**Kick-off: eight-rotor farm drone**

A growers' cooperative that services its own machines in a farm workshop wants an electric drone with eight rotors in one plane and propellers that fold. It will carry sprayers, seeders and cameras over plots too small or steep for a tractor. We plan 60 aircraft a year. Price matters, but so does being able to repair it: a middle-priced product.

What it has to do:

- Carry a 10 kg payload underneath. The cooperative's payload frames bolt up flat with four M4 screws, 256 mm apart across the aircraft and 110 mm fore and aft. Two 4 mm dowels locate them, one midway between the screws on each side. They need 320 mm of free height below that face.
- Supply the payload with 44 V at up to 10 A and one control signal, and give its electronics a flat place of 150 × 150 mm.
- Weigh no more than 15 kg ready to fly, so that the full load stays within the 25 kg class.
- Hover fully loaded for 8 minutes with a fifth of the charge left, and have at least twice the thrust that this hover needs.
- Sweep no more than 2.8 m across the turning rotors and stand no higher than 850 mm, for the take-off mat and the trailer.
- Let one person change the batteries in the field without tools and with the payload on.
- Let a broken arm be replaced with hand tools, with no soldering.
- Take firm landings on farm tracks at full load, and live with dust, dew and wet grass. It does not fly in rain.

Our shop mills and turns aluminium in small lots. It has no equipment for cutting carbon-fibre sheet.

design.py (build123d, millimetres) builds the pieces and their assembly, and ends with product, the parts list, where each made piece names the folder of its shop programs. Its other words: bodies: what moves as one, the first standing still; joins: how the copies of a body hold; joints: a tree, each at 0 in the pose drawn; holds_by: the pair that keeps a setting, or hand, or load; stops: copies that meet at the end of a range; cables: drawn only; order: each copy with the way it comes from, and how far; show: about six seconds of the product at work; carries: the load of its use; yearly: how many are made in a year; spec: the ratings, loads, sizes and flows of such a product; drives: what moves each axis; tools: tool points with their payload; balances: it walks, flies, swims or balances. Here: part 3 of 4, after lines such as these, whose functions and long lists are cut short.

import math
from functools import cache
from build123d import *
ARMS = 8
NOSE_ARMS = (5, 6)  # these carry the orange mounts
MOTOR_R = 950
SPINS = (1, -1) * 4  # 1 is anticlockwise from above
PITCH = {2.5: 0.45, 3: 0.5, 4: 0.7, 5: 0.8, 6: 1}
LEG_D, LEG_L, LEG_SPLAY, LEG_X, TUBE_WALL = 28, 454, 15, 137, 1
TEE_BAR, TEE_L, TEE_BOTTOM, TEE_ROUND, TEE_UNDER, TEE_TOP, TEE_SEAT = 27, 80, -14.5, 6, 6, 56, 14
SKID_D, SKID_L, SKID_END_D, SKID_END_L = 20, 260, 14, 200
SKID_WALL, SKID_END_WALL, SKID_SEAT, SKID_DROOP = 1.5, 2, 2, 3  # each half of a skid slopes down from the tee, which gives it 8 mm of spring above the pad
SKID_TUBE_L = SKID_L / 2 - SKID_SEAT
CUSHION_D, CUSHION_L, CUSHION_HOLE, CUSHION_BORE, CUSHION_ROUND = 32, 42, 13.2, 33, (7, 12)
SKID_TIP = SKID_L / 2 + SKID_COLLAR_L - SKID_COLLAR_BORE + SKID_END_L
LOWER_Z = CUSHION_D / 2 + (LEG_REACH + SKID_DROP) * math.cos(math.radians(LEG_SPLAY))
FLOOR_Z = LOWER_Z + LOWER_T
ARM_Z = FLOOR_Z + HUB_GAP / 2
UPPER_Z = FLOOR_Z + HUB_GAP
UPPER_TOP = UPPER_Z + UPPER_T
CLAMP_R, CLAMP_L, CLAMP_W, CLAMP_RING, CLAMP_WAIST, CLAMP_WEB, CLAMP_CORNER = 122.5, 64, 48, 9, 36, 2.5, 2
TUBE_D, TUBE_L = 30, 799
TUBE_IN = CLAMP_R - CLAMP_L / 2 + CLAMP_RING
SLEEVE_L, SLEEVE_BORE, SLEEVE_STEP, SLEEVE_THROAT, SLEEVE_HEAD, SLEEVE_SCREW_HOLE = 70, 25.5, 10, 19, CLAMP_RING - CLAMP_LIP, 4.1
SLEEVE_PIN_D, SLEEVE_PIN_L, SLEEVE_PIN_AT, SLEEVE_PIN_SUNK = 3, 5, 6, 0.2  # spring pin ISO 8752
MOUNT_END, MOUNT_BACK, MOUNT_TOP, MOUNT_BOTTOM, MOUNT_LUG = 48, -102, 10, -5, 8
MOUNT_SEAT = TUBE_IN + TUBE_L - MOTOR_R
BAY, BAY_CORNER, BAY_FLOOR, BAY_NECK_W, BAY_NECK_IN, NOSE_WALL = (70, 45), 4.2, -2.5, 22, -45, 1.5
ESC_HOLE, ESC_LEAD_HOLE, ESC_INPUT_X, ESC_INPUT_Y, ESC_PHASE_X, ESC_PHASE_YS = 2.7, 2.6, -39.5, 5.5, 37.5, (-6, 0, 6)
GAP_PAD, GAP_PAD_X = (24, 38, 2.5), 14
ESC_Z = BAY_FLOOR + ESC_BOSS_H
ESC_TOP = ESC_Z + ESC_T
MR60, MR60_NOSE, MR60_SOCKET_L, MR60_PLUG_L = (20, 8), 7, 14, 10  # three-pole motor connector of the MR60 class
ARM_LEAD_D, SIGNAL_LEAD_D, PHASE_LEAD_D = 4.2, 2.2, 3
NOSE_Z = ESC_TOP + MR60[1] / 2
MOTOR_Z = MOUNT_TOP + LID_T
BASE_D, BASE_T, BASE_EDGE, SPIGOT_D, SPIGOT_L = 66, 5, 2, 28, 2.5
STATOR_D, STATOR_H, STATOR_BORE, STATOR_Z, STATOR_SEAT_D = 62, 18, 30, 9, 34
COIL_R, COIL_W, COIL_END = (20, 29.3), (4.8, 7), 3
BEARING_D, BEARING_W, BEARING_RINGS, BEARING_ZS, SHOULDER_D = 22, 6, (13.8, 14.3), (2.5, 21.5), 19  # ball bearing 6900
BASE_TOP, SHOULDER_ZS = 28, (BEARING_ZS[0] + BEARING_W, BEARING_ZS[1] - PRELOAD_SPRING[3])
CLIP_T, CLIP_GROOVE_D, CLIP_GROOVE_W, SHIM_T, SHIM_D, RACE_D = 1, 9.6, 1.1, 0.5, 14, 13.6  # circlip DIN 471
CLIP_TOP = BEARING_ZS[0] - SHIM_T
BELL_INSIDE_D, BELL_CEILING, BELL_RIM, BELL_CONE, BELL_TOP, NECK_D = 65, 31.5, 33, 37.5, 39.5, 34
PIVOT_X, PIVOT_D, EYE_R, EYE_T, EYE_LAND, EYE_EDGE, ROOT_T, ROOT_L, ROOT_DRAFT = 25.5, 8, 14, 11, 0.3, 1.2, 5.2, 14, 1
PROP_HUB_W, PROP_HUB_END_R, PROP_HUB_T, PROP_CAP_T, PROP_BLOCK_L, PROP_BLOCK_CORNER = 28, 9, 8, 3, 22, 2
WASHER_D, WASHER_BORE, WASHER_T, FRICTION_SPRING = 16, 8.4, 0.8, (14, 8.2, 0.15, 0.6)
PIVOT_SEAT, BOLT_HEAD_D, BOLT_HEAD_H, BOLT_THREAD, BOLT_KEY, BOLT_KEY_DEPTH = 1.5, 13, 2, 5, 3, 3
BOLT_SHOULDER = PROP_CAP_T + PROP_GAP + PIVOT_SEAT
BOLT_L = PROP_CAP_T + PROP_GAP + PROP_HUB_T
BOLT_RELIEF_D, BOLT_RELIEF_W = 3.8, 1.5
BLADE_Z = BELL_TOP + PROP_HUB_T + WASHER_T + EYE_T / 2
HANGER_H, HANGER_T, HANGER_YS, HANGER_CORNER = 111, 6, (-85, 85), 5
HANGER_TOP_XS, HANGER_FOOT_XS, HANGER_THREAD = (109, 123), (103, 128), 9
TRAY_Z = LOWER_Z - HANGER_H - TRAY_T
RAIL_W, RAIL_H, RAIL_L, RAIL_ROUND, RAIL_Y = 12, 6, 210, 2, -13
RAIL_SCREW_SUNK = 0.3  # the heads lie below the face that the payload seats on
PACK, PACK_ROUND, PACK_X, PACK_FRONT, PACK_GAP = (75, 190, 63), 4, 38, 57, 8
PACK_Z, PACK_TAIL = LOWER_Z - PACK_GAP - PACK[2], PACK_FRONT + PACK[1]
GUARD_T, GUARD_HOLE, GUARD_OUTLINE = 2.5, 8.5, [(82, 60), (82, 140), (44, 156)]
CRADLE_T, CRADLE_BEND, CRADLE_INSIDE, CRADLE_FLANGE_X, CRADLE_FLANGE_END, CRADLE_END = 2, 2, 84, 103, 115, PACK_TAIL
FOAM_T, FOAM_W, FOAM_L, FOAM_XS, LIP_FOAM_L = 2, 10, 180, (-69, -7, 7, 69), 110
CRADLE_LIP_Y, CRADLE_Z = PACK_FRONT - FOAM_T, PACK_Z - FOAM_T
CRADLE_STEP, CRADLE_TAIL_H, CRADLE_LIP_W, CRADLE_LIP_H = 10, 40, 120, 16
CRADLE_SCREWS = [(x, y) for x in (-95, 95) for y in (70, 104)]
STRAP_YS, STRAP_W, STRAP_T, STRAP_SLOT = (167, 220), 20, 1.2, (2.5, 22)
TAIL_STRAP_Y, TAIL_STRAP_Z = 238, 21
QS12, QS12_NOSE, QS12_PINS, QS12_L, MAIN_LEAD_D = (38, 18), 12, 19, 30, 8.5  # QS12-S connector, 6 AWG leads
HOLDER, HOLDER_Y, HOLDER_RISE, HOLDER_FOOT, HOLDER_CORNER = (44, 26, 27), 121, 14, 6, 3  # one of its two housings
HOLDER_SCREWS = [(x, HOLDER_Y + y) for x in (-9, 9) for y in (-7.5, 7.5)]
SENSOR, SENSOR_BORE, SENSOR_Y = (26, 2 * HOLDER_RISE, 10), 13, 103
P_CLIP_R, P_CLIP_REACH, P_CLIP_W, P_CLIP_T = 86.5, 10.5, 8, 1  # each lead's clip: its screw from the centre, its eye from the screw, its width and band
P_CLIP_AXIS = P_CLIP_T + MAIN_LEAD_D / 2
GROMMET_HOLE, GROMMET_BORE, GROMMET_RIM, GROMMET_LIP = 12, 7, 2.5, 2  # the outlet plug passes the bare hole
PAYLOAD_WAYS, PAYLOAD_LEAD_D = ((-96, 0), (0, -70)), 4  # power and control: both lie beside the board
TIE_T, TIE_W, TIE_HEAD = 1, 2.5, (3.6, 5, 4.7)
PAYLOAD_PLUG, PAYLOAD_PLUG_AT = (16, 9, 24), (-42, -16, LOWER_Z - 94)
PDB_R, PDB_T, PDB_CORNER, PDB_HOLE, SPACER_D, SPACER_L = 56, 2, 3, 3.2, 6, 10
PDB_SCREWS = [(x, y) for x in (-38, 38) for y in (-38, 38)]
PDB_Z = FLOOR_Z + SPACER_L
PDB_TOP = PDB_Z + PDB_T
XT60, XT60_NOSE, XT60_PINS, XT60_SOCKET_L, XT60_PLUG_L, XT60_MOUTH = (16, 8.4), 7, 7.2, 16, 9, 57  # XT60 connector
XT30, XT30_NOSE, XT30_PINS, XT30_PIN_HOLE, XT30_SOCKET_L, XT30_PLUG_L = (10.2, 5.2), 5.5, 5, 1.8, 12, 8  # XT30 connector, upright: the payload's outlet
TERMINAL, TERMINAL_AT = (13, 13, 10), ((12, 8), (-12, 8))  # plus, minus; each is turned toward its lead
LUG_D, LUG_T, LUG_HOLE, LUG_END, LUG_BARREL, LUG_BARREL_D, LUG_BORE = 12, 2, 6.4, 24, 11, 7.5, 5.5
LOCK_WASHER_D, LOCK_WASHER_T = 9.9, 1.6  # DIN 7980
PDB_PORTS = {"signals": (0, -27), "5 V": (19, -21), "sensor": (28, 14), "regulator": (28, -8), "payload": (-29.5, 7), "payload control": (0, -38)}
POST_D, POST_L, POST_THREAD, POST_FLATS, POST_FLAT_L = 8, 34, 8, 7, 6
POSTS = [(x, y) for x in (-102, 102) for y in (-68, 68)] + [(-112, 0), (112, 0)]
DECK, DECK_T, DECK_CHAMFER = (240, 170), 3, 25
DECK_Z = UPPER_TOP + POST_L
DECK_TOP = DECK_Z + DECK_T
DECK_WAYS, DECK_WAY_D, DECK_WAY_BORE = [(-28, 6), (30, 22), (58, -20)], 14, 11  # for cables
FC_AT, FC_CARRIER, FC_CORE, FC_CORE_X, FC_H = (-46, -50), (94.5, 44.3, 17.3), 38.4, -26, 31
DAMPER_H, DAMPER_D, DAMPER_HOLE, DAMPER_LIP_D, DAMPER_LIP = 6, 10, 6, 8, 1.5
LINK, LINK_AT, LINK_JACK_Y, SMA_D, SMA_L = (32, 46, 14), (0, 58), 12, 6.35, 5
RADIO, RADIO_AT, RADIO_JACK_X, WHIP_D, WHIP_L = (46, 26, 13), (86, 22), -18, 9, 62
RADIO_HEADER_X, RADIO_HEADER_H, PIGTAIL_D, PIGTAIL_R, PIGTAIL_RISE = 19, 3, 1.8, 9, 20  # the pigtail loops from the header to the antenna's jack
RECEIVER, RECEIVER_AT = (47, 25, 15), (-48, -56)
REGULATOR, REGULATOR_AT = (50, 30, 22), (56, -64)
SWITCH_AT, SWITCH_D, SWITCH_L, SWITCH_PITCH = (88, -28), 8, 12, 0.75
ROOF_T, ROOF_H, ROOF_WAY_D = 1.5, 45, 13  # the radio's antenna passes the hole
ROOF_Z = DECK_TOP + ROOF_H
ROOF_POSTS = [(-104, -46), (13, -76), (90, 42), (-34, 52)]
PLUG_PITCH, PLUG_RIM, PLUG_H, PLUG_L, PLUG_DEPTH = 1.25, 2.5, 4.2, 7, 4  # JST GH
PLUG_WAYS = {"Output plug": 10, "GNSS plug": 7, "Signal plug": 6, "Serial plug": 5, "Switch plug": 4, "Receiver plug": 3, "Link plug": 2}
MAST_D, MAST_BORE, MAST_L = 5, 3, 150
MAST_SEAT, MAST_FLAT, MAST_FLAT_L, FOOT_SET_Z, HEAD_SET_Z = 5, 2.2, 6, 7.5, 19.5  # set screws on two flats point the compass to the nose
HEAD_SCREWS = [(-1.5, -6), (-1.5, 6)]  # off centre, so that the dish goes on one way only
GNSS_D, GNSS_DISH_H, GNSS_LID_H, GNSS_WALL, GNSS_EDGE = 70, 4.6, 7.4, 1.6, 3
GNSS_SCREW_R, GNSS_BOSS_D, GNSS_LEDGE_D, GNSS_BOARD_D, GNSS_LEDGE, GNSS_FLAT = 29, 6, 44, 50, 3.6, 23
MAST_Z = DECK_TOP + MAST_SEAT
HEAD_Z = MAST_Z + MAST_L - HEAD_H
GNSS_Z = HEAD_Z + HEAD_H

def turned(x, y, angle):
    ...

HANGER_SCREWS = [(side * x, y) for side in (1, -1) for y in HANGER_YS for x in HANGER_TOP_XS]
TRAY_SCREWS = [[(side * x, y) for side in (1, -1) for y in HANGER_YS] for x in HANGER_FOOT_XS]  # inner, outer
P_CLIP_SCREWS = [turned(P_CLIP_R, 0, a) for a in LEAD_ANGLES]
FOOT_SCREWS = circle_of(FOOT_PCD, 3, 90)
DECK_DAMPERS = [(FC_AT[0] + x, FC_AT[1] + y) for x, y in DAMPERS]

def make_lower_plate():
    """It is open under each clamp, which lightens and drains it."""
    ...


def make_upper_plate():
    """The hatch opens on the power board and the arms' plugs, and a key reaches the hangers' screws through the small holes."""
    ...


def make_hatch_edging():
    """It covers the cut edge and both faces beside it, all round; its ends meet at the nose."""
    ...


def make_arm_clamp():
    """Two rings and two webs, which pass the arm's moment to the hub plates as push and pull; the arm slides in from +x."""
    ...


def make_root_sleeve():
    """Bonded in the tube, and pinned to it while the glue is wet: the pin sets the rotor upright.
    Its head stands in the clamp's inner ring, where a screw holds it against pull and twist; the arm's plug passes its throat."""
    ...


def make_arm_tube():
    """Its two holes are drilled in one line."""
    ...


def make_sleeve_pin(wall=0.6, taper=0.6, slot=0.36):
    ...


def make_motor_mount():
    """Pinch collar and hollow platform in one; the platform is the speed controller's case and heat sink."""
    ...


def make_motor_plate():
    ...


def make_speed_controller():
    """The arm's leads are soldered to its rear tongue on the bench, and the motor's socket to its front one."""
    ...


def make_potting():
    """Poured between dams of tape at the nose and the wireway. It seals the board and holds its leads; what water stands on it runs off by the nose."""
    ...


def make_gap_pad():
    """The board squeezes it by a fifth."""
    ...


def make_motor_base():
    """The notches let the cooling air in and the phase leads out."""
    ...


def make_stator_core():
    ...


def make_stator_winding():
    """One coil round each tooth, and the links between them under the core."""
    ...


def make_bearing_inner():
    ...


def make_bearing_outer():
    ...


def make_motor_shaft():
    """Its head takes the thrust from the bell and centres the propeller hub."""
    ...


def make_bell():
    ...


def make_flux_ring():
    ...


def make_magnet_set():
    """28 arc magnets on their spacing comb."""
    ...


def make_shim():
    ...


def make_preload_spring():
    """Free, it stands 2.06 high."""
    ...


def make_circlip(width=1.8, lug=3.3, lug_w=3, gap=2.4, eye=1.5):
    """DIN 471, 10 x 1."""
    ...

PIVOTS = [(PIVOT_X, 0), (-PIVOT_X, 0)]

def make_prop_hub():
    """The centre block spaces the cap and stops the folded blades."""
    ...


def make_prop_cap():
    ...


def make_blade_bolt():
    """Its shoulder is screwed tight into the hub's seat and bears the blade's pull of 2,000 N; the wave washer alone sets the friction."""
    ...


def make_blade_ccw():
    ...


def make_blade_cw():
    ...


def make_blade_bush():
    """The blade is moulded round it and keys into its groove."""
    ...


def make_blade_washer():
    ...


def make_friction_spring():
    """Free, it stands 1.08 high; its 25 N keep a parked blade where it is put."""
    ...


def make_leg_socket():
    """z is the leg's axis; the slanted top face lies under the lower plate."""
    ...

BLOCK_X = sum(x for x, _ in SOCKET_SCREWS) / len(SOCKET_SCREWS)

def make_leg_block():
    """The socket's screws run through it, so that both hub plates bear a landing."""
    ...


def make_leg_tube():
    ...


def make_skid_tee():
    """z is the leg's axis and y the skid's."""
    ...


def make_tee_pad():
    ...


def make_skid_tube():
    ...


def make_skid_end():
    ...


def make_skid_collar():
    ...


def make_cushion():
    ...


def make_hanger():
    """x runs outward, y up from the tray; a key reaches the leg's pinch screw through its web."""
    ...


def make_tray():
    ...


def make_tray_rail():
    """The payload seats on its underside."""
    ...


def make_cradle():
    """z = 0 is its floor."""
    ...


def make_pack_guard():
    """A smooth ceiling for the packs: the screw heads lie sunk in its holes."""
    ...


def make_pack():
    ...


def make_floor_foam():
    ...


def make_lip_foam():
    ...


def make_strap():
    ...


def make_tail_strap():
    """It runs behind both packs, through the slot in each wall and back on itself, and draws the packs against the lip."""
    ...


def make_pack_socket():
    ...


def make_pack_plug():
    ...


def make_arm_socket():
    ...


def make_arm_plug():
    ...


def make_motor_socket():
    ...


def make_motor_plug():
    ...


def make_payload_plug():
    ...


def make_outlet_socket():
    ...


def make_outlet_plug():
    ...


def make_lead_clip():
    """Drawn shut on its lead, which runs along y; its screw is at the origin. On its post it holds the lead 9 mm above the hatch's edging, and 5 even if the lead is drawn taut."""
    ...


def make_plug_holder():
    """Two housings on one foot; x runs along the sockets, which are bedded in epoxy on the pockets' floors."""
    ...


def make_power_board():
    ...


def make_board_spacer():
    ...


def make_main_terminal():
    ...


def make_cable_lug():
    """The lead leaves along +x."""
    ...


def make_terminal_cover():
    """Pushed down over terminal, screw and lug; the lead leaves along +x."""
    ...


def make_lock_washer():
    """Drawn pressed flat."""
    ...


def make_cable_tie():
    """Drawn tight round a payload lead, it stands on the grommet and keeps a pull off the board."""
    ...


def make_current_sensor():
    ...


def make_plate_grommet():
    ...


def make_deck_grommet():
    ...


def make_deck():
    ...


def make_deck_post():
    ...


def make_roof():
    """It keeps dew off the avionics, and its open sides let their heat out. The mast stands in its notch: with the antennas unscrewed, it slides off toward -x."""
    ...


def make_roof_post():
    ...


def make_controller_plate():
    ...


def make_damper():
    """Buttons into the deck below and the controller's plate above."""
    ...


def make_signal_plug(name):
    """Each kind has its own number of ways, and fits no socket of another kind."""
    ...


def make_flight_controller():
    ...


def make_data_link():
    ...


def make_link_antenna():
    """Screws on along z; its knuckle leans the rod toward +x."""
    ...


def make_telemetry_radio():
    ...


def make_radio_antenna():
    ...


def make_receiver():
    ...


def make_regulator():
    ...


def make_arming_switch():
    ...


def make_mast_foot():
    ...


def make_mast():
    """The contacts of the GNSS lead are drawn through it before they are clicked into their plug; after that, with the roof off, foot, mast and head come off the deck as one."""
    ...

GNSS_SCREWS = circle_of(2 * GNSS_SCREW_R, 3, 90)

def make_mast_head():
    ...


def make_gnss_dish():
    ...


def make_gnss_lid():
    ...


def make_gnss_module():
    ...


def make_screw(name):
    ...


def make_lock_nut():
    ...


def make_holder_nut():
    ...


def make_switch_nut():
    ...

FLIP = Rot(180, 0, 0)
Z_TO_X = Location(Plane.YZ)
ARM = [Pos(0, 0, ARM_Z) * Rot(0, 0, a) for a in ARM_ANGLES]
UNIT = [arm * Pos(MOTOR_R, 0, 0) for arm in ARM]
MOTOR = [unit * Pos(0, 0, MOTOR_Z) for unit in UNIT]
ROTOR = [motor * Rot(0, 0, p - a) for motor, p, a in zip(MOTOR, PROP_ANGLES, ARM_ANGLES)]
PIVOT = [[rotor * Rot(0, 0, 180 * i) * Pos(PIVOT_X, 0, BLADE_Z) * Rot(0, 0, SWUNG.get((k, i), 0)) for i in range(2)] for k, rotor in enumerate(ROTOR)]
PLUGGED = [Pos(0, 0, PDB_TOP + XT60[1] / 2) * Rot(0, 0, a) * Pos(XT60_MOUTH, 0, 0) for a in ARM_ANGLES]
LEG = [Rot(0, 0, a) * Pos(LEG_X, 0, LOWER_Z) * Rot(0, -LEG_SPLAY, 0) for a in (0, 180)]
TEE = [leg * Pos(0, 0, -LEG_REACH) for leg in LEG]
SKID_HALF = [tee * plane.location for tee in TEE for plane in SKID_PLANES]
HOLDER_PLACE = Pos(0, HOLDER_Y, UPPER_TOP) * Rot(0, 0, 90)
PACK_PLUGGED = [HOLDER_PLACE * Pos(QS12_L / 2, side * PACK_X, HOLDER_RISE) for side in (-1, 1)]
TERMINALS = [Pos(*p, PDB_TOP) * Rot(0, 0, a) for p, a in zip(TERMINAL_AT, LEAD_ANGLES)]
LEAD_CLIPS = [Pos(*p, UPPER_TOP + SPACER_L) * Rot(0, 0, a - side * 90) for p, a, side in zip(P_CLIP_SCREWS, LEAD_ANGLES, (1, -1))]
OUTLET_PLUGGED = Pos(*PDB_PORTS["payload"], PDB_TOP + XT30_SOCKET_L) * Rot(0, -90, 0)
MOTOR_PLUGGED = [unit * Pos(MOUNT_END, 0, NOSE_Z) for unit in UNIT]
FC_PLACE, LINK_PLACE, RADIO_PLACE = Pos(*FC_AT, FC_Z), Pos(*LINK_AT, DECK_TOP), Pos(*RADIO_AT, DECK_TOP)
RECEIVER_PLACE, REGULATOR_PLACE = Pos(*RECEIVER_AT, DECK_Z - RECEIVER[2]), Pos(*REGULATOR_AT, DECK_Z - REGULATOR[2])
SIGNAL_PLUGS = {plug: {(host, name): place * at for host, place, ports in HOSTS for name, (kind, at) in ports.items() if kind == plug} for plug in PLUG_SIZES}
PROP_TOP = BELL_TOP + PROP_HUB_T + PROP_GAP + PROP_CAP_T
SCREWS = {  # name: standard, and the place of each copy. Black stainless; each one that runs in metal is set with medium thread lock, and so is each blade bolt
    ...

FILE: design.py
    "Hanger screw": ("ISO7380 M3x10", [Pos(*p, FLOOR_Z) for p in HANGER_SCREWS]),
    "Tray screw": ("ISO7380 M3x10", [Pos(*p, TRAY_Z) * FLIP for p in TRAY_SCREWS[0]]),
    "Rail screw": ("ISO10642 M3x16", [Pos(*p, TRAY_Z - RAIL_H + RAIL_SCREW_SUNK) * FLIP for p in TRAY_SCREWS[1]]),

    "Cradle screw": ("ISO7380 M4x12", [Pos(*p, FLOOR_Z) for p in CRADLE_SCREWS]),
    "Holder screw": ("ISO7380 M3x12", [Pos(*p, UPPER_TOP + HOLDER_FOOT) for p in HOLDER_SCREWS]),
    "Clip post screw": ("ISO7380 M3x6", [Pos(*p, UPPER_Z) * FLIP for p in P_CLIP_SCREWS]),
    "Clip screw": ("ISO7380 M3x6", [clip * Pos(0, 0, 2 * P_CLIP_T) for clip in LEAD_CLIPS]),
    "Spacer screw": ("ISO7380 M3x6", [Pos(*p, LOWER_Z) * FLIP for p in PDB_SCREWS]),
    "Board screw": ("ISO7380 M3x6", [Pos(*p, PDB_TOP) for p in PDB_SCREWS]),
    "Terminal screw": ("ISO7380 M6x10", [Pos(*p, PDB_TOP + TERMINAL[2] + LUG_T + LOCK_WASHER_T) for p in TERMINAL_AT]),
    "Post screw": ("ISO7380 M3x8", [Pos(*p, UPPER_Z) * FLIP for p in POSTS]),
    "Deck screw": ("ISO7380 M3x8", [Pos(*p, DECK_TOP) for p in POSTS]),
    "Foot screw": ("ISO7380 M3x8", [Pos(*p, DECK_Z) * FLIP for p in FOOT_SCREWS]),
    "Roof post screw": ("ISO7380 M3x8", [Pos(*p, DECK_Z) * FLIP for p in ROOF_POSTS]),
    "Roof screw": ("ISO7380 M3x6", [Pos(*p, ROOF_Z + ROOF_T) for p in ROOF_POSTS]),
    "Foot set screw": ("ISO4026 M3x10", [Pos(MAST_FLAT + 10, 0, DECK_TOP + FOOT_SET_Z) * Z_TO_X]),
    "Head set screw": ("ISO4026 M2.5x6", [Pos(MAST_FLAT + 6, 0, HEAD_Z + HEAD_SET_Z) * Z_TO_X]),
    "Dish screw": ("ISO7380 M2.5x6", [Pos(*p, GNSS_Z + GNSS_WALL) for p in HEAD_SCREWS]),
    "Lid screw": ("TAPPING 2.2x9.5", [Pos(*p, GNSS_Z) * FLIP for p in GNSS_SCREWS]),
}


def copies(part, places):
    return [place * part for place in places]


def screws(name):
    return copies(make_screw(SCREWS[name][0]), SCREWS[name][1])


def plugs(name):
    return copies(make_signal_plug(name), SIGNAL_PLUGS[name].values())


def raised(places, *heights):
    return [place * Pos(0, 0, z) for place in places for z in heights]


def level(points, z):
    return [Pos(x, y, z) for x, y in points]


if __name__ == "__main__":
    mount = make_motor_mount()
    assembly = Compound(children=[
        Pos(0, 0, LOWER_Z) * make_lower_plate(),  # Lower plate-1
        Pos(0, 0, UPPER_Z) * make_upper_plate(),  # Upper plate-1
        Pos(0, 0, UPPER_Z) * make_hatch_edging(),  # Hatch edging-1
        *copies(make_arm_clamp(), [arm * Pos(CLAMP_R, 0, 0) for arm in ARM]),  # Arm clamp
        *copies(make_arm_tube(), [arm * Pos(TUBE_IN, 0, 0) * FLIP * Z_TO_X for arm in ARM]),  # Arm tube
        *copies(make_root_sleeve(), [arm * Pos(TUBE_IN, 0, 0) * Z_TO_X for arm in ARM]),  # Root sleeve
        *copies(make_sleeve_pin(), [arm * Pos(TUBE_IN + SLEEVE_PIN_AT, SLEEVE_PIN_SUNK - TUBE_D / 2, 0) * Rot(90, 0, 0) for arm in ARM]),  # Sleeve pin
        *copies(mount, [UNIT[k] for k in range(ARMS) if k not in NOSE_ARMS]),  # Motor mount
        *copies(mount, [UNIT[k] for k in NOSE_ARMS]),  # Nose motor mount
        *copies(make_gap_pad(), [unit * Pos(GAP_PAD_X, 0, BAY_FLOOR) for unit in UNIT]),  # Gap pad
        *copies(make_speed_controller(), raised(UNIT, ESC_Z)),  # Speed controller
        *copies(make_motor_socket(), MOTOR_PLUGGED),  # Motor socket
        *copies(make_motor_plug(), MOTOR_PLUGGED),  # Motor plug
        *copies(make_potting(), UNIT),  # Potting
        *copies(make_motor_plate(), raised(UNIT, MOUNT_TOP)),  # Motor plate
        *copies(make_motor_base(), MOTOR),  # Motor base
        *copies(make_stator_core(), raised(MOTOR, STATOR_Z)),  # Stator core
        *copies(make_stator_winding(), raised(MOTOR, STATOR_Z)),  # Stator winding
        *copies(make_bearing_outer(), raised(MOTOR, *BEARING_ZS)),  # Bearing outer ring
        *copies(make_bearing_inner(), raised(ROTOR, *BEARING_ZS)),  # Bearing inner ring
        *copies(make_motor_shaft(), ROTOR),  # Motor shaft
        *copies(make_preload_spring(), raised(MOTOR, SHOULDER_ZS[1])),  # Preload spring
        *copies(make_shim(), raised(ROTOR, CLIP_TOP)),  # Shim
        *copies(make_circlip(), raised(ROTOR, CLIP_TOP - CLIP_T)),  # Circlip
        *copies(make_bell(), ROTOR),  # Bell
        *copies(make_flux_ring(), ROTOR),  # Flux ring
        *copies(make_magnet_set(), raised(ROTOR, STATOR_Z)),  # Magnet set
        *copies(make_prop_hub(), raised(ROTOR, BELL_TOP)),  # Propeller hub
        *copies(make_prop_cap(), raised(ROTOR, PROP_TOP - PROP_CAP_T)),  # Propeller cap
        *copies(make_blade_ccw(), [p for pair in PIVOT[0::2] for p in pair]),  # Blade CCW
        *copies(make_blade_cw(), [p for pair in PIVOT[1::2] for p in pair]),  # Blade CW
        *copies(make_blade_bush(), [p for pair in PIVOT for p in pair]),  # Blade bush
        *copies(make_blade_washer(), raised([p for pair in PIVOT for p in pair], -EYE_T / 2 - WASHER_T, EYE_T / 2)),  # Blade washer
        *copies(make_friction_spring(), raised([p for pair in PIVOT for p in pair], EYE_T / 2 + WASHER_T)),  # Friction spring
        *copies(make_blade_bolt(), raised([p for pair in PIVOT for p in pair], PROP_TOP - BLADE_Z)),  # Blade bolt
        *copies(make_leg_block(), level([(side * (LEG_X + BLOCK_X), 0) for side in (1, -1)], FLOOR_Z)),  # Leg block
        *copies(make_leg_socket(), LEG),  # Leg socket
        *copies(make_leg_tube(), raised(TEE, TEE_SEAT)),  # Leg tube
        *copies(make_skid_tee(), TEE),  # Skid tee
        *copies(make_tee_pad(), raised(TEE, TEE_BOTTOM)),  # Tee pad
        *copies(make_skid_tube(), raised(SKID_HALF, SKID_SEAT)),  # Skid tube
        *copies(make_skid_collar(), raised(SKID_HALF, SKID_L / 2)),  # Skid collar
        *copies(make_skid_end(), raised(SKID_HALF, SKID_TIP - SKID_END_L)),  # Skid end
        *copies(make_cushion(), raised(SKID_HALF, SKID_TIP - CUSHION_BORE)),  # Cushion
        *copies(make_hanger(), [Pos(0, y, LOWER_Z - HANGER_H) * Rot(0, 0, a) * Rot(90, 0, 0) for a in (0, 180) for y in HANGER_YS]),  # Hanger
        Pos(0, 0, TRAY_Z) * make_tray(),  # Tray-1
        *copies(make_tray_rail(), [Pos(side * HANGER_FOOT_XS[1], RAIL_Y, TRAY_Z - RAIL_H / 2) for side in (1, -1)]),  # Tray rail
        Pos(0, 0, CRADLE_Z) * make_cradle(),  # Cradle-1
        Pos(0, 0, LOWER_Z - GUARD_T) * make_pack_guard(),  # Pack guard-1
        *copies(make_floor_foam(), level([(x, PACK_FRONT + PACK[1] / 2) for x in FOAM_XS], CRADLE_Z)),  # Floor foam
        Pos(0, CRADLE_LIP_Y, CRADLE_Z + CRADLE_LIP_H - FOAM_W / 2) * Location(Plane.ZX) * make_lip_foam(),  # Lip foam-1
        *copies(make_lock_nut(), [Pos(*p, LOWER_Z - CRADLE_T) * FLIP for p in CRADLE_SCREWS]),  # Cradle nut
        *copies(make_pack(), level([(PACK_X, PACK_FRONT), (-PACK_X, PACK_FRONT)], PACK_Z)),  # Pack
        *copies(make_strap(), level([(0, y) for y in STRAP_YS], PACK_Z)),  # Strap
        Pos(0, 0, CRADLE_Z + TAIL_STRAP_Z) * make_tail_strap(),  # Tail strap-1
        HOLDER_PLACE * make_plug_holder(),  # Plug holder-1
        *copies(make_holder_nut(), [Pos(*p, UPPER_Z) * FLIP for p in HOLDER_SCREWS]),  # Holder nut
        *copies(make_pack_socket(), PACK_PLUGGED),  # Pack socket
        *copies(make_pack_plug(), PACK_PLUGGED),  # Pack plug
        *copies(make_plate_grommet(), level(PAYLOAD_WAYS, LOWER_Z)),  # Plate grommet
        *copies(make_cable_tie(), level(PAYLOAD_WAYS, FLOOR_Z + GROMMET_LIP + TIE_HEAD[2] / 2)),  # Cable tie
        Pos(PACK_X + QS12_PINS / 2, SENSOR_Y, UPPER_TOP + HOLDER_RISE) * Rot(90, 0, 0) * make_current_sensor(),  # Current sensor-1
        *copies(make_board_spacer(), level(P_CLIP_SCREWS, UPPER_TOP)),  # Clip post
        *copies(make_lead_clip(), LEAD_CLIPS),  # Lead clip
        *copies(make_board_spacer(), level(PDB_SCREWS, FLOOR_Z)),  # Board spacer
        Pos(0, 0, PDB_Z) * make_power_board(),  # Power board-1
        *copies(make_main_terminal(), TERMINALS),  # Main terminal
        *copies(make_cable_lug(), raised(TERMINALS, TERMINAL[2])),  # Cable lug
        *copies(make_lock_washer(), raised(TERMINALS, TERMINAL[2] + LUG_T)),  # Lock washer
        *copies(make_terminal_cover(), TERMINALS),  # Terminal cover
        *copies(make_arm_socket(), PLUGGED),  # Arm socket
        *copies(make_arm_plug(), PLUGGED),  # Arm plug
        OUTLET_PLUGGED * make_outlet_socket(),  # Outlet socket-1
        OUTLET_PLUGGED * make_outlet_plug(),  # Outlet plug-1
        Pos(*PAYLOAD_PLUG_AT) * Rot(0, 0, 90) * Rot(0, -90, 0) * Pos(PAYLOAD_PLUG[2], 0, 0) * make_payload_plug(),  # Payload plug-1
        *copies(make_deck_post(), level(POSTS, UPPER_TOP)),  # Deck post
        Pos(0, 0, DECK_Z) * make_deck(),  # Deck-1
        *copies(make_roof_post(), level(ROOF_POSTS, DECK_TOP)),  # Roof post
        Pos(0, 0, ROOF_Z) * make_roof(),  # Roof-1
        *copies(make_deck_grommet(), level(DECK_WAYS, DECK_Z)),  # Deck grommet
        *copies(make_damper(), level(DECK_DAMPERS, DECK_TOP)),  # Damper
        Pos(*FC_AT, DECK_TOP + DAMPER_H) * make_controller_plate(),  # Controller plate-1
        FC_PLACE * make_flight_controller(),  # Flight controller-1
        LINK_PLACE * make_data_link(),  # Data link-1
        *copies(make_link_antenna(), [LINK_PLACE * Pos(0, LINK_JACK_Y, LINK[2] / 2) * Rot(0, 0, a) * Location(Plane((LINK[0] / 2, 0, 0), (0, 0, 1), (1, 0, 0))) for a in (0, 180)]),  # Link antenna
        RADIO_PLACE * make_telemetry_radio(),  # Telemetry radio-1
        RADIO_PLACE * Pos(RADIO_JACK_X, 0, RADIO[2]) * make_radio_antenna(),  # Radio antenna-1
        RECEIVER_PLACE * make_receiver(),  # Receiver-1
        REGULATOR_PLACE * make_regulator(),  # Regulator-1
        Pos(*SWITCH_AT, DECK_TOP) * make_arming_switch(),  # Arming switch-1
        Pos(*SWITCH_AT, DECK_Z) * FLIP * make_switch_nut(),  # Switch nut-1
        *plugs("Output plug"),  # Output plug
        *plugs("GNSS plug"),  # GNSS plug
        *plugs("Signal plug"),  # Signal plug
        *plugs("Serial plug"),  # Serial plug
        *plugs("Switch plug"),  # Switch plug
        *plugs("Receiver plug"),  # Receiver plug
        *plugs("Link plug"),  # Link plug
        *plugs("Regulator plug"),  # Regulator plug
        Pos(0, 0, DECK_TOP) * make_mast_foot(),  # Mast foot-1
        Pos(0, 0, MAST_Z) * make_mast(),  # Mast-1
        Pos(0, 0, HEAD_Z) * make_mast_head(),  # Mast head-1
        Pos(0, 0, GNSS_Z) * make_gnss_dish(),  # GNSS dish-1
        Pos(0, 0, GNSS_Z + GNSS_LEDGE) * make_gnss_module(),  # GNSS module-1
        Pos(0, 0, GNSS_Z + GNSS_DISH_H) * make_gnss_lid(),  # GNSS lid-1
        *screws("Lower clamp screw"),  # Lower clamp screw
        *screws("Upper clamp screw"),  # Upper clamp screw
        *screws("Arm pinch screw"),  # Arm pinch screw
        *screws("Sleeve screw"),  # Sleeve screw
        *screws("Mount pinch screw"),  # Mount pinch screw
        *screws("Mount locating screw"),  # Mount locating screw
        *screws("Controller screw"),  # Controller screw
        *screws("Motor plate screw"),  # Motor plate screw
        *screws("Motor screw"),  # Motor screw
        *screws("Propeller screw"),  # Propeller screw
        *screws("Socket screw"),  # Socket screw
        *screws("Leg pinch screw"),  # Leg pinch screw
        *screws("Leg locating screw"),  # Leg locating screw
        *screws("Tee pinch screw"),  # Tee pinch screw
        *screws("Tee locating screw"),  # Tee locating screw
        *screws("Skid locating screw"),  # Skid locating screw
        *screws("Hanger screw"),  # Hanger screw
        *screws("Tray screw"),  # Tray screw
        *screws("Rail screw"),  # Rail screw
        *screws("Cradle screw"),  # Cradle screw
        *screws("Holder screw"),  # Holder screw
        *screws("Clip post screw"),  # Clip post screw
        *screws("Clip screw"),  # Clip screw
        *screws("Spacer screw"),  # Spacer screw
        *screws("Board screw"),  # Board screw
        *screws("Terminal screw"),  # Terminal screw
        *screws("Post screw"),  # Post screw
        *screws("Deck screw"),  # Deck screw
        *screws("Foot screw"),  # Foot screw
        *screws("Roof post screw"),  # Roof post screw
        *screws("Roof screw"),  # Roof screw
        *screws("Foot set screw"),  # Foot set screw
        *screws("Head set screw"),  # Head set screw
        *screws("Dish screw"),  # Dish screw
        *screws("Lid screw"),  # Lid screw
    ])


# ================================================================ wiring
# Rails:
#   44.4 V, 80 A in a loaded hover, 186 A with all drives at their rating, 330 A at their peak (10 s): two 6S 16 Ah packs (240 A, 480 A for 10 s)
#     > QS12-S anti-spark plugs (250 A, 450 A for 10 s), joined in series by a link > 6 AWG leads, the positive one through the Hall sensor
#     > M6 terminals of the power board. No fuse lies in this common path, so each lead is clipped to a post and the hatch is edged with rubber; each branch has its own fuse.
#     Pulling either pack plug cuts every drive.
#   44.4 V, 22 A rated and 40 A peak an arm: 60 A fuse on the power board > 60 A arm plug > 12 AWG pair in the tube > speed controller, which measures its
#     current and temperature and holds the current to 40 A > 60 A motor plug > three 16 AWG phase leads > stator.
#   5 V, 2 A: 2 A fuse > step-down converter on the power board > 2 A fuse > flight controller > GNSS module, receiver, telemetry radio and arming switch;
#     the Hall sensor has a 0.25 A fuse of its own.
#   12 V, 3 A and a second 5 V, 2 A: 2 A fuse on the power board > regulator > data link, and the flight controller's second supply input.
#   44.4 V, 10 A: 15 A fuse on the power board > 15 A outlet plug on top of the board > payload plug. The payload makes its own low voltage.
# Signals: outputs 1 to 8 of the flight controller > power board > the pair in each arm plug > speed controller; output 9 > 1 kilohm > payload plug. The arming switch
#   blocks these outputs. The Hall sensor and the pack voltage reach the flight controller in its 5 V cable. No brakes or encoders.
#   The output lead is crossed: pins 1 to 10 of its plug on the power board take outputs 8, 1, 2, 7, 9, 6, 3, 4, 5 and ground.
RED, BLACK, GREY = "red rubber", "black rubber", "dark grey rubber"
X, Y, Z = Vector(1, 0, 0), Vector(0, 1, 0), Vector(0, 0, 1)


def cable(d, finish, *way, place=Pos()):
    """Each point of the way has the cable's direction there."""
    rounded_off = lambda v: [round(c, 3) for c in v]
    through = [((place * Pos(*at)).position, (Location((0, 0, 0), place.orientation) * Pos(*Vector(to).normalized())).position) for at, to in way]
    points = through[:1]
    for (a, u), (b, v) in zip(through, through[1:]):
        if u.get_angle(v) > 50:  # a point half way keeps a tight bend round
            reach = (b - a).length / math.cos(math.radians(u.get_angle(v) / 4)) ** 2
            points.append(((a + b) / 2 + (u - v) * reach / 8, ((b - a) * 1.5 - (u + v) * reach / 4).normalized()))
        points.append((b, v))
    return {"d": d, "finish": finish, "through": [["frame", rounded_off(at), rounded_off(to)] for at, to in points]}


def arm_cables(k, turns=4, coil_r=8):
    """The leads lie in a loose twist in the tube, which leaves 25 mm to spare at the plug."""
    plug, plug_z = XT60_MOUTH + XT60_PLUG_L - MOTOR_R, PDB_TOP + XT60[1] / 2 - ARM_Z
    root, tip, found = TUBE_IN + SLEEVE_L - MOTOR_R, MOUNT_SEAT - 60, []
    lead = (tip - root) / turns

    def twist(start):
        return [((root + lead * n / 4, *turned(coil_r, 0, start + 90 * n)), (lead, *turned(0, 2 * math.pi * coil_r, start + 90 * n))) for n in range(4 * turns + 1)]

    for d, finish, side, start, rise in ((ARM_LEAD_D, RED, 1, 0, 0), (ARM_LEAD_D, BLACK, -1, 180, 0), (SIGNAL_LEAD_D, GREY, 0, 90, 2.8)):
        y, pad = side * XT60_PINS / 2, (side * ESC_INPUT_Y, ESC_TOP + d / 2)
        found.append(cable(d, finish, ((plug, y, plug_z + rise), X), ((TUBE_IN - MOTOR_R, y, rise - 3), X), *twist(start), ((MOUNT_SEAT - 10, *pad), X), ((BAY_NECK_IN, *pad), X), ((ESC_INPUT_X, *pad), X), place=UNIT[k]))
    back = MOUNT_END + MR60_PLUG_L
    for y in ESC_PHASE_YS:
        found.append(cable(PHASE_LEAD_D, BLACK, ((back, y, NOSE_Z), X), ((back + 9.5, 0.8 * y, NOSE_Z + 9.5), Z), ((back, 0.6 * y, NOSE_Z + 19), -X), ((BASE_D / 2 + 3, 0.55 * y, MOTOR_Z + 2), -X),
                           ((COIL_R[0] + 3, 0.55 * y, MOTOR_Z + STATOR_Z - COIL_END - 1), (-1, 0, 0.5)), place=UNIT[k]))
    return found


def pack_cables():
    z, rear, front = UPPER_TOP + HOLDER_RISE, HOLDER_Y + 1.5 * QS12_L - QS12_NOSE, HOLDER_Y - QS12_L / 2
    inner, outer, leave = PACK_X - QS12_PINS / 2, PACK_X + QS12_PINS / 2, PACK_TAIL - 8.5
    found = [cable(MAIN_LEAD_D, finish, ((x, leave, PACK_Z + PACK[2]), Z), ((x, leave, z - 32), Z), ((x, leave - 38, z + 6), -Y), ((x, rear, z), -Y))
             for x, finish in ((outer, RED), (inner, BLACK), (-inner, RED), (-outer, BLACK))]
    found.append(cable(MAIN_LEAD_D, BLACK, ((inner, front, z), -Y), ((0, front - inner, z), -X), ((-inner, front, z), Y)))
    for side, finish, clip, terminal in zip((1, -1), (RED, BLACK), LEAD_CLIPS, TERMINALS):
        inward, eye, end = -Plane(terminal).x_dir, (clip * Pos(P_CLIP_REACH, 0, P_CLIP_AXIS)).position, (terminal * Pos(LUG_END, 0, TERMINAL[2] + LUG_BARREL_D / 2)).position
        start = eye + inward * P_CLIP_W / 2
        chord = (end - start).normalized()
        found.append(cable(MAIN_LEAD_D, finish, ((side * outer, front, z), -Y), ((side * outer, SENSOR_Y - SENSOR[2] / 2, z), -Y), (tuple(eye - inward * P_CLIP_W / 2), inward), (tuple(start), inward),
                           (tuple((start + end) / 2), chord * 2 * chord.dot(inward) - inward), (tuple(end), inward)))
    return found


def leaving(host, name):
    """The back of a signal plug, and the way out of it."""
    place = next(places[host, name] for places in SIGNAL_PLUGS.values() if (host, name) in places)
    return tuple((place * Pos(PLUG_L - PLUG_DEPTH, 0, 0)).position), Plane(place).x_dir


def entering(host, name):
    at, way = leaving(host, name)
    return at, -way

def deck_cables():
    fc, edge, under, hatch = "Flight controller", -DECK[1] / 2 - 10, DECK_Z - 20, UPPER_Z + 3
    pad = lambda name: ((*PDB_PORTS[name], PDB_TOP), -Z)
    over_edge = lambda name, x: (leaving(fc, name), ((x, edge - 3, DECK_Z), -Z), ((x, edge + 16, under), Y))
    regulator_end, regulator_back, regulator_z = REGULATOR_AT[0] - REGULATOR[0] / 2, REGULATOR_AT[1] + REGULATOR[1] / 2, DECK_Z - 8
    receiver_end, receiver_z = RECEIVER_AT[0] - RECEIVER[0] / 2, DECK_Z - RECEIVER[2] / 2
    plug_x, plug_y, plug_z = PAYLOAD_PLUG_AT
    outlet_top, loop_top, jack = PDB_TOP + XT30_SOCKET_L + XT30_PLUG_L, RADIO[2] + PIGTAIL_RISE, RADIO_JACK_X + WHIP_D - PIGTAIL_D
    down = lambda at: (((*at, FLOOR_Z + 7), -Z), ((*at, LOWER_Z - 6), -Z))
    return [
        cable(4, GREY, *over_edge("signals", -12), ((-6, -52, under), Y), ((*PDB_PORTS["signals"], hatch - 8), -Z), pad("signals")),
        cable(3, BLACK, leaving(fc, "5 V"), ((-30, edge - 3, DECK_Z), -Z), ((-22, edge + 16, under - 5), Y), ((4, -42, under - 6), (0.7, 0.7, 0)), ((*PDB_PORTS["5 V"], hatch - 12), -Z), pad("5 V")),
        cable(2.4, RED, leaving(fc, "second 5 V"), ((0, edge, DECK_Z + 2), -Z), ((14, -76, DECK_Z - 12), (0.8, 0.6, 0)), ((regulator_end, REGULATOR_AT[1] - 8, DECK_Z - 11), X)),
        cable(2.4, GREY, leaving(fc, "receiver"), ((-52, edge, DECK_Z + 4), -Z), entering("Receiver", "data")),
        cable(2.4, BLACK, leaving(fc, "radio"), ((50, -32, DECK_TOP + 8), (1, 0.3, 0)), ((72, -12, DECK_TOP + 7), (0.7, 0.7, 0)), entering("Telemetry radio", "data")),
        cable(2.4, RED, leaving(fc, "switch"), ((40, -40, DECK_TOP + 12), (0.8, 0.6, 0)), ((*DECK_WAYS[2], DECK_Z + 3), -Z), ((72, -24, DECK_Z - 25), (1, -0.25, 0)), ((*SWITCH_AT, DECK_TOP - SWITCH_L), Z)),
        cable(2.4, GREY, leaving(fc, "link"), ((-46, 10, DECK_TOP + 10), Y), ((-36, 40, DECK_TOP + 7), (0.7, 0.7, 0)), entering("Data link", "data")),
        cable(2.4, BLACK, leaving(fc, "gnss"), ((*DECK_WAYS[0], DECK_Z + 3), -Z), ((-14, 3, DECK_Z - 16), (1, -0.2, 0)), ((0, 0, DECK_Z - 2), Z), ((0, 0, MAST_Z), Z), ((0, 0, GNSS_Z + GNSS_LEDGE), Z)),
        cable(3, RED, leaving("Regulator", "supply"), ((15, -44, DECK_Z - 11), Y), ((*PDB_PORTS["regulator"], hatch), -Z), pad("regulator")),
        cable(2.4, RED, ((62, regulator_back, regulator_z), Y), ((44, 4, DECK_Z - 12), (-0.6, 0.8, 0)), ((*DECK_WAYS[1], DECK_Z + 1), Z), ((30, 34, DECK_TOP + 8), Y), entering("Data link", "12 V")),
        cable(2, GREY, ((PACK_X + QS12_PINS / 2 + 10, SENSOR_Y - SENSOR[2], UPPER_TOP + 6), -Y), ((55, 66, UPPER_TOP + 6), (-0.3, -1, 0)), ((38, 28, UPPER_Z), (-0.5, -1, -0.4)), pad("sensor")),
        # Each payload lead arches from its plug to its tie with 20 mm or more to spare, so that it is unplugged and laid aside before the board lifts out.
        cable(PAYLOAD_LEAD_D, BLACK, ((*PDB_PORTS["payload"], outlet_top), Z), ((-44, 5.5, outlet_top + 14.5), (-1, -0.1, 0)), ((-82, 1, PDB_TOP + 18), (-1, -0.1, -0.8)), *down(PAYLOAD_WAYS[0]),
              ((-98, plug_y + 4, plug_z + 25), -Z), ((-72, plug_y, plug_z - 12), X), ((plug_x - 4, plug_y, plug_z), (0.5, 0, 1))),
        cable(PAYLOAD_LEAD_D, BLACK, ((*PDB_PORTS["payload control"], PDB_TOP), Z), ((*PDB_PORTS["payload control"], PDB_TOP + 7), Z), ((0, -54, PDB_TOP + 23), -Y), ((*PAYLOAD_WAYS[1], PDB_TOP + 7), -Z), *down(PAYLOAD_WAYS[1]),
              ((4, plug_y - 18, plug_z + 22), (0, 0.7, -1)), ((-18, plug_y, plug_z - 12.5), -X), ((plug_x + 3, plug_y, plug_z), (-0.5, 0, 1))),
        cable(PIGTAIL_D, BLACK, ((RADIO_HEADER_X, 0, RADIO[2] + RADIO_HEADER_H), Z), ((RADIO_HEADER_X, 0, loop_top - PIGTAIL_R), Z), ((RADIO_HEADER_X - PIGTAIL_R, 0, loop_top), -X), ((jack, 0, RADIO[2]), -Z), place=RADIO_PLACE),
        *(cable(1.3, GREY, ((receiver_end, RECEIVER_AT[1] + y, receiver_z), -X), ((-140, -16 + y, UPPER_Z + 15), (-1, 0.5, -0.4)), ((-168, y / 2, ARM_Z - 10), (-0.3, 0, -1)), (tip, (-0.6, 0, -0.8)))
          for y, tip in ((-4, (-228, -2, 432)), (4, (-198, 2, 440)))),  # the receiver's two aerials
    ]


# ================================================================ the product
ROTORS = [f"rotor {k + 1}" for k in range(ARMS)]
FOLDS = [[f"blade {k + 1}{side}" for side in "ab"] for k in range(ARMS)]


def one(piece, k):
    return f"{piece}-{k + 1}"


def of(piece, k, each):
    """The copies of a piece that belong to arm or leg k."""
    return [one(piece, each * k + i) for i in range(each)]


def every(piece, count=None):
    return of(piece, 0, count or len(SCREWS[piece][1]))


def mount_of(k):
    return one("Nose motor mount", NOSE_ARMS.index(k)) if k in NOSE_ARMS else one("Motor mount", k - sum(n < k for n in NOSE_ARMS))


def blades_of(k):
    return of("Blade CCW" if SPINS[k] > 0 else "Blade CW", k // 2, 2)


def way(place, direction):
    plane = Plane(place)
    return [round(c, 5) for c in plane.from_local_coords(Vector(direction)) - plane.origin]


def put(names, direction=None, travel=30, **more):
    return {"put": [names] if isinstance(names, str) else names, **({"from": list(direction), "travel": travel} if direction else {}), **more}


def group(name, *steps):
    return {"group": name, "steps": list(steps)}


def arm_steps(k):
    outward, inward, side = way(ARM[k], X), way(ARM[k], -X), way(ARM[k], -Y)
    outers, inners = of("Bearing outer ring", k, 2), of("Bearing inner ring", k, 2)
    return [
        group(f"bell {k + 1}", put(one("Bell", k)), put(one("Motor shaft", k), Z, 60), put(one("Flux ring", k), -Z), put(one("Magnet set", k), -Z), put([outers[1], inners[1]], -Z, 40)),
        group(f"motor {k + 1}", put(one("Motor base", k)), put([outers[0], inners[0]], -Z), put(one("Preload spring", k), Z), put([one("Stator core", k), one("Stator winding", k)], Z),
              put(f"@bell {k + 1}", Z, 50), put(one("Shim", k), -Z), put(one("Circlip", k), -Z), put(one("Motor plate", k), -Z), put(of("Motor screw", k, 4), -Z)),
        group(f"controller {k + 1}", put(one("Speed controller", k)), put(one("Motor socket", k), Z)),  # its leads and their plug go ahead of it, through wireway and tube
        group(f"arm {k + 1}", put(one("Arm tube", k)), put(one("Root sleeve", k), inward, 100), put(one("Sleeve pin", k), side), put(mount_of(k), outward, 70), put([one("Mount locating screw", k), *of("Mount pinch screw", k, 2)], side),
              put(one("Gap pad", k), Z), put(f"@controller {k + 1}", Z), put(of("Controller screw", k, 4), Z), put(one("Potting", k), in_place="poured"),
              put(f"@motor {k + 1}", Z, 40), put(of("Motor plate screw", k, 4), Z, 60), put(one("Motor plug", k), outward, 10)),
        *(group(name, put(bush), put(blade_, Z)) for name, blade_, bush in zip(FOLDS[k], blades_of(k), of("Blade bush", k, 2))),  # moulded round it
        group(f"propeller {k + 1}", put(one("Propeller hub", k)), put(of("Blade washer", k, 4)[0::2], Z), *(put(f"@{name}", Z) for name in FOLDS[k]), put(of("Blade washer", k, 4)[1::2], Z),
              put(of("Friction spring", k, 2), Z), put(one("Propeller cap", k), Z), put(of("Blade bolt", k, 2), Z)),
    ]


def leg_steps(k):
    steps = [put(one("Skid tee", k)), put(one("Tee pad", k), way(TEE[k], -Z)), put(one("Leg tube", k), way(TEE[k], Z), 70), put([one("Tee locating screw", k), one("Tee pinch screw", k)], way(TEE[k], X))]
    for n in (2 * k, 2 * k + 1):
        steps += [*(put(one(piece, n), way(SKID_HALF[n], Z), 50) for piece in ("Skid tube", "Skid collar", "Skid end", "Cushion")), put(one("Skid locating screw", n), way(TEE[k], X))]
    return [group(f"leg {k + 1}", *steps), put(f"@leg {k + 1}", way(LEG[k], -Z), 70), put([one("Leg locating screw", k), one("Leg pinch screw", k)], way(LEG[k], -Y))]


ORDER = [
    put("Lower plate-1"), put(every("Arm clamp", ARMS), Z), put(every("Lower clamp screw"), -Z), put("Pack guard-1", -Z),
    put(every("Board spacer", 4), Z), put(every("Spacer screw"), -Z),
    group("cradle", put("Cradle-1"), put(every("Floor foam", len(FOAM_XS)), Z), put("Lip foam-1", Y)), put("@cradle", -Z, 120), put(every("Cradle screw"), Z), put(every("Cradle nut", 4), -Z),
    put(every("Hanger", 4), -Z), put(every("Hanger screw"), Z), put(every("Leg block", 2), Z),
    put("Payload plug-1", -Z), put(every("Plate grommet", len(PAYLOAD_WAYS)), -Z), put(every("Cable tie", 2), in_place="tied"),  # the leads' plugs go up through the bare holes, and the grommets follow on the leads
    group("upper plate", put("Upper plate-1"), put(every("Deck post", len(POSTS)), Z), put(every("Post screw"), -Z), put("Hatch edging-1", Z),
          put("Plug holder-1", Z), put(every("Holder screw"), Z), put(every("Holder nut", 4), -Z), put(every("Pack socket", 2), -Y), put("Current sensor-1", Z), put(every("Clip post", 2), Z), put(every("Clip post screw"), -Z)),
    put("@upper plate", Z), put(every("Upper clamp screw"), Z),
    put(every("Leg socket", 2), -Z), put(every("Socket screw"), Z, 60), *leg_steps(0), *leg_steps(1),
    group("power board", put("Power board-1"), put(every("Main terminal", 2), Z), put(every("Arm socket", ARMS), Z), put("Outlet socket-1", Z)), put("@power board", Z, 50), put(every("Board screw"), Z),
    put(every("Cable lug", 2), Z), put(every("Lock washer", 2), Z), put(every("Terminal screw"), Z), put(every("Terminal cover", 2), Z), put(every("Lead clip", 2), Z), put(every("Clip screw"), Z), put("Outlet plug-1", Z),
    *(step for k in range(ARMS) for step in (*arm_steps(k)[:4], put(f"@arm {k + 1}", way(ARM[k], X), 80),
                                             put(one("Arm plug", k), path=[way(ARM[k], X * (XT60_NOSE + 1)), [0, 0, 60]]))),  # the plug passes the clamp ahead of its arm, and is mated through the hatch
    put(every("Sleeve screw"), -Z, 20), put(every("Arm pinch screw"), Z, 40),
    group("mast", put("Mast foot-1"), put("Mast-1", Z, 60), put("Foot set screw-1", X, 15)),
    group("deck", put("Deck-1"), put(every("Deck grommet", len(DECK_WAYS)), Z), put("@mast", Z), put(every("Foot screw"), -Z), put(every("Roof post", len(ROOF_POSTS)), Z), put(every("Roof post screw"), -Z), put(every("Damper", 4), Z), put("Arming switch-1", Z), put("Switch nut-1", -Z),
          put(["Receiver-1", "Regulator-1"], -Z), put(["Data link-1", "Telemetry radio-1"], Z), put("Controller plate-1", Z), put("Flight controller-1", Z)),
    put("@deck", Z), put(every("Deck screw"), Z),
    *(put(one(plug, n), way(place, X), 8) for plug, places in SIGNAL_PLUGS.items() for n, place in enumerate(places.values())),
    put("Roof-1", Z), put(every("Roof screw"), Z),
    put("Link antenna-1", X), put("Link antenna-2", -X), put("Radio antenna-1", Z),
    group("GNSS", put("Mast head-1"), put("GNSS dish-1", Z), put(every("Dish screw"), Z), put("GNSS module-1", Z), put("GNSS lid-1", Z), put(every("Lid screw"), -Z)), put("@GNSS", Z), put("Head set screw-1", X, 15),
    put("Tray-1", -Z), put(every("Tray screw"), -Z), put(every("Tray rail", 2), -Z), put(every("Rail screw"), -Z),
    *(step for k in range(ARMS) for step in (*arm_steps(k)[4:], put(f"@propeller {k + 1}", Z), put(of("Propeller screw", k, 4), Z, 40))),
    put("Pack-1", Y, 220), put("Pack-2", Y, 220), put(every("Strap", 2), in_place="threaded"), put("Tail strap-1", in_place="threaded"), put(every("Pack plug", 2), Y),
]

ALUMINIUM, ANODISED, CARBON = "aluminium 6061-T6", "#1b1c20 anodised aluminium", "#2b2f36 plastic"
HUB_SHEET = "aluminium 7075-T6"
LAMINATE = "phenolic laminate"
BLADE_NYLON = "PA6-GF30"
STATOR = "wound outrunner stator 6218, 24 slots, 150 rpm/V, 48 V 40 A, with its 28-pole magnet set"
PACK_PLUGS, ARM_PLUGS = "QS12-S anti-spark connector, 250 A, 450 A for 10 s", "keyed XT60 connector with two signal pins, 60 A"
MOTOR_PLUGS, OUTLET_PLUGS = "keyed and sealed three-pole motor connector with latch, 60 A", "keyed XT30 connector, 15 A, 30 A peak"


def made(folder, material=ALUMINIUM, finish=ANODISED, **more):
    return {"folder": folder, "material": material, "finish": finish, **more}


def bought(name, material, finish, grams, **more):
    return {"bought": name, "material": material, "finish": finish, "grams": grams, **more}


def tube(d, length, wall=TUBE_WALL):
    """The supplier cuts each tube to length, and makes its locating holes and flats in one set-up."""
    return bought(f"ground roll-wrapped carbon tube {d} x {d - 2 * wall:g}, {length} long", "carbon fibre", CARBON, round(math.pi * (d - wall) * wall * length * 1.55e-3, 1))


def thread(male, d, start, end, pitch=None):
    return {"male": male, "d": d, "pitch": pitch or PITCH[d], "from": list(start), "to": list(end)}


def sma(male, start, end):
    return thread(male, SMA_D, start, end, 0.706)


SPACER = bought("aluminium round spacer M3 x 10, threaded, outside 6", "aluminium", "plain aluminium", 0.61, threads=[thread(False, 3, (0, 0, 0), (0, 0, SPACER_L))])
PIECES = {
    "Lower plate": made("lower_plate", HUB_SHEET), "Upper plate": made("upper_plate", HUB_SHEET), "Deck": made("deck", LAMINATE, CARBON), "Roof": made("roof", LAMINATE, CARBON),
    "Controller plate": made("controller_plate", LAMINATE, CARBON), "Tray": made("tray", LAMINATE, CARBON),
    "Arm clamp": made("arm_clamp"), "Root sleeve": made("root_sleeve"), "Leg block": made("leg_block"),
    "Motor mount": made("motor_mount"), "Nose motor mount": made("motor_mount", finish="#e8641e anodised aluminium"), "Motor plate": made("motor_plate"),
    "Speed controller": made("speed_controller", "FR4", "green"), "Power board": made("power_board", "FR4", "green"),
    "Motor base": made("motor_base"), "Motor shaft": made("motor_shaft", "stainless steel 420", "stainless steel"), "Bell": made("bell"), "Flux ring": made("flux_ring", "mild steel S235", "#17181b paint"),
    "Propeller hub": made("prop_hub", threads=[thread(False, BOLT_THREAD, (*p, 0), (*p, PROP_HUB_T - PIVOT_SEAT)) for p in PIVOTS]), "Propeller cap": made("prop_cap"),
    "Blade CCW": made("blade_ccw", BLADE_NYLON, "#34373d plastic"), "Blade CW": made("blade_cw", BLADE_NYLON, "#34373d plastic"),
    "Blade bush": made("blade_bush"),
    "Blade bolt": made("blade_bolt", "stainless steel 303", "stainless steel", threads=[thread(True, BOLT_THREAD, (0, 0, -BOLT_L), (0, 0, -BOLT_SHOULDER - BOLT_RELIEF_W))]),
    "Leg socket": made("leg_socket"), "Skid tee": made("skid_tee"), "Skid collar": made("skid_collar"), "Cushion": made("cushion", "rubber EPDM", BLACK),
    "Hanger": made("hanger"), "Tray rail": made("tray_rail"), "Cradle": made("cradle", "aluminium 5052-H32"), "Plug holder": made("plug_holder", "ASA", "black plastic"),
    "Pack guard": made("pack_guard", "ABS", "black plastic"), "Deck post": made("deck_post"), "Mast foot": made("mast_foot"), "Mast head": made("mast_head"),
    "GNSS dish": made("gnss_dish", "ASA", "black plastic"), "GNSS lid": made("gnss_lid", "ASA", "black plastic"),
    "Arm tube": tube(TUBE_D, TUBE_L), "Leg tube": tube(LEG_D, LEG_L), "Skid tube": tube(SKID_D, SKID_TUBE_L, SKID_WALL), "Skid end": tube(SKID_END_D, SKID_END_L, SKID_END_WALL), "Mast": tube(MAST_D, MAST_L),
    "Stator core": bought(STATOR, "electrical steel", "grey paint", 185), "Stator winding": bought(STATOR, "copper", "copper", 85), "Magnet set": bought(STATOR, "NdFeB", "nickel", 60),
    "Bearing outer ring": {"bought": "BEARING 6900"}, "Bearing inner ring": {"bought": "BEARING 6900"},
    "Preload spring": bought("wave spring washer for bearing 608, 21.6 x 17.8 x 0.3, 30 N", "spring steel", "bright steel", 0.28, flexible=True),  # the 6900 has the same outside
    "Shim": bought("stainless shim washer 10 x 14 x 0.5", "stainless steel", "bright steel", 0.3),
    "Circlip": bought("shaft circlip DIN 471 10 x 1, groove 9.6 x 1.1", "spring steel", "blackened spring steel", 0.43),
    "Blade washer": bought("nylon thrust washer 8.4 x 16 x 0.8", "nylon", "dark grey plastic", 0.13),
    "Friction spring": bought("wave spring washer 8 x 14 x 0.15, for 8 mm shaft, 25 N", "stainless spring steel", "bright steel", 0.12, flexible=True),
    "Gap pad": bought("self-adhesive thermal gap pad 24 x 38 x 2.5, 3 W/mK", "silicone", "grey rubber", 6),
    "Potting": bought("two-part silicone potting compound", "silicone", GREY, 25),
    "Sleeve pin": bought("slotted spring pin ISO 8752, 3 x 5", "stainless spring steel", "bright steel", 0.16),
    "Tee pad": bought("self-adhesive solid EPDM strip 15 x 8, 60 Shore A, 48 long", "rubber", BLACK, 6.6),
    "Terminal cover": bought("push-on rubber cover for a 13 x 13 terminal with its lug", "rubber", BLACK, 2.8),
    "Plate grommet": bought("rubber grommet for a 12 mm hole, bore 7, 2 mm panel", "rubber", BLACK, 0.75),
    "Hatch edging": bought("EPDM U-channel edge trim for a 1.5 mm panel, 4.2 x 3.9, 520 long", "rubber", BLACK, 7.3),
    "Lead clip": bought("nylon P-clip for 8 to 8.5 mm cable, 8 wide, for an M3 screw", "nylon", "black plastic", 0.45),
    "Deck grommet": bought("rubber grommet for a 14 mm hole, bore 11, 3 mm panel", "rubber", BLACK, 0.8),
    "Cable tie": bought("nylon cable tie, 2.5 wide, 80 N", "nylon", "black plastic", 0.15),
    "Damper": bought("silicone anti-vibration ball 10 x 6 for 6 mm holes", "silicone", GREY, 0.7),
    "Pack": bought("lithium polymer battery pack 6S 22.2 V 16 Ah 15C, 30C for 10 s, 190 x 75 x 63, with protection board and thermistor", "lithium polymer cells", "#202226 plastic", 1830),
    "Floor foam": bought("self-adhesive foam tape 10 x 2, 180 long", "foam", "black foam", 0.5), "Lip foam": bought("self-adhesive foam tape 10 x 2, 110 long", "foam", "black foam", 0.3),
    "Strap": bought("hook-and-loop battery strap 20 x 500", "fabric", "black fabric", 8, flexible=True),
    "Tail strap": bought("hook-and-loop battery strap 20 x 400", "fabric", "black fabric", 6.5, flexible=True),
    "Pack socket": bought(PACK_PLUGS, "nylon", "black plastic", 25), "Pack plug": bought(PACK_PLUGS, "nylon", "black plastic", 25),
    "Motor socket": bought(MOTOR_PLUGS, "nylon", "black plastic", 4), "Motor plug": bought(MOTOR_PLUGS, "nylon", "black plastic", 4),
    "Arm socket": bought(ARM_PLUGS, "nylon", "yellow plastic", 4), "Arm plug": bought(ARM_PLUGS, "nylon", "yellow plastic", 4),
    "Outlet socket": bought(OUTLET_PLUGS, "nylon", "yellow plastic", 1), "Outlet plug": bought(OUTLET_PLUGS, "nylon", "yellow plastic", 1),
    "Payload plug": bought("keyed XT60 cable socket with two signal pins, 60 A", "nylon", "black plastic", 6),
    **{name: bought(f"keyed 1.25 mm signal plug with latch, {ways} ways", "nylon", "white plastic", round(0.035 * ways, 2)) for name, ways in PLUG_WAYS.items()},
    "Regulator plug": bought("keyed 3.96 mm power plug with latch, 2 ways, 10 A", "nylon", "white plastic", 0.6),
    "Current sensor": bought("Hall current sensor 400 A, 5 V, 13 mm window", "PBT", "black plastic", 18),
    "Main terminal": bought("board power terminal M6, 13 x 13, 250 A, 500 A for 10 s", "brass", "tin", 11, threads=[thread(False, 6, (0, 0, 1), (0, 0, TERMINAL[2]))]),
    "Cable lug": bought("bare ring terminal 16 mm2, M6", "copper, tinned", "tin", 5),
    "Lock washer": bought("spring lock washer M6, DIN 7980, square section, 6.1 x 9.9 x 1.6", "zinc steel", "zinc steel", 0.49),
    "Board spacer": SPACER, "Clip post": SPACER,
    "Roof post": bought("aluminium round spacer M3 x 45, threaded at both ends, outside 6", "aluminium", "plain aluminium", 3.1,
                        threads=[thread(False, 3, (0, 0, 0), (0, 0, POST_THREAD)), thread(False, 3, (0, 0, ROOF_H - POST_THREAD), (0, 0, ROOF_H))]),
    "Flight controller": bought("flight controller on its carrier, three inertial units and a barometer, 14 outputs, two supply inputs, 5 V 3 W", "aluminium", "#3a3440 plastic", 75),
    "Data link": bought("data link air unit 2.4 GHz, 12 V 4 W", "aluminium", "#2a2c30 anodised aluminium", 40,
                        threads=[sma(True, (s * LINK[0] / 2, LINK_JACK_Y, LINK[2] / 2), (s * (LINK[0] / 2 + SMA_L), LINK_JACK_Y, LINK[2] / 2)) for s in (1, -1)]),
    "Link antenna": bought("rod antenna 2.4 GHz with knuckle, SMA", "TPE", "black plastic", 9, threads=[sma(False, (0, 0, 0), (0, 0, SMA_L + 0.5))]),
    "Telemetry radio": bought("telemetry radio module 868 MHz, 5 V 1 W", "FR4", "#3f5a36 plastic", 18, threads=[sma(True, (RADIO_JACK_X, 0, RADIO[2]), (RADIO_JACK_X, 0, RADIO[2] + SMA_L))]),
    "Radio antenna": bought("stub antenna 868 MHz, SMA", "TPE", "black plastic", 7, threads=[sma(False, (0, 0, 0), (0, 0, SMA_L + 0.5))]),
    "Receiver": bought("radio control receiver 2.4 GHz, 5 V 0.5 W", "ABS", "black plastic", 20),
    "Regulator": bought("step-down regulator module 60 V to 12 V 3 A and 5 V 2 A", "aluminium", "#2c3050 anodised aluminium", 45),
    "Arming switch": bought("lit arming push switch, M8 x 0.75", "nylon", "black plastic", 3, threads=[thread(True, SWITCH_D, (0, 0, 0), (0, 0, -SWITCH_L), SWITCH_PITCH)]),
    "Switch nut": {"bought": "ISO4035 M8x0.75"},
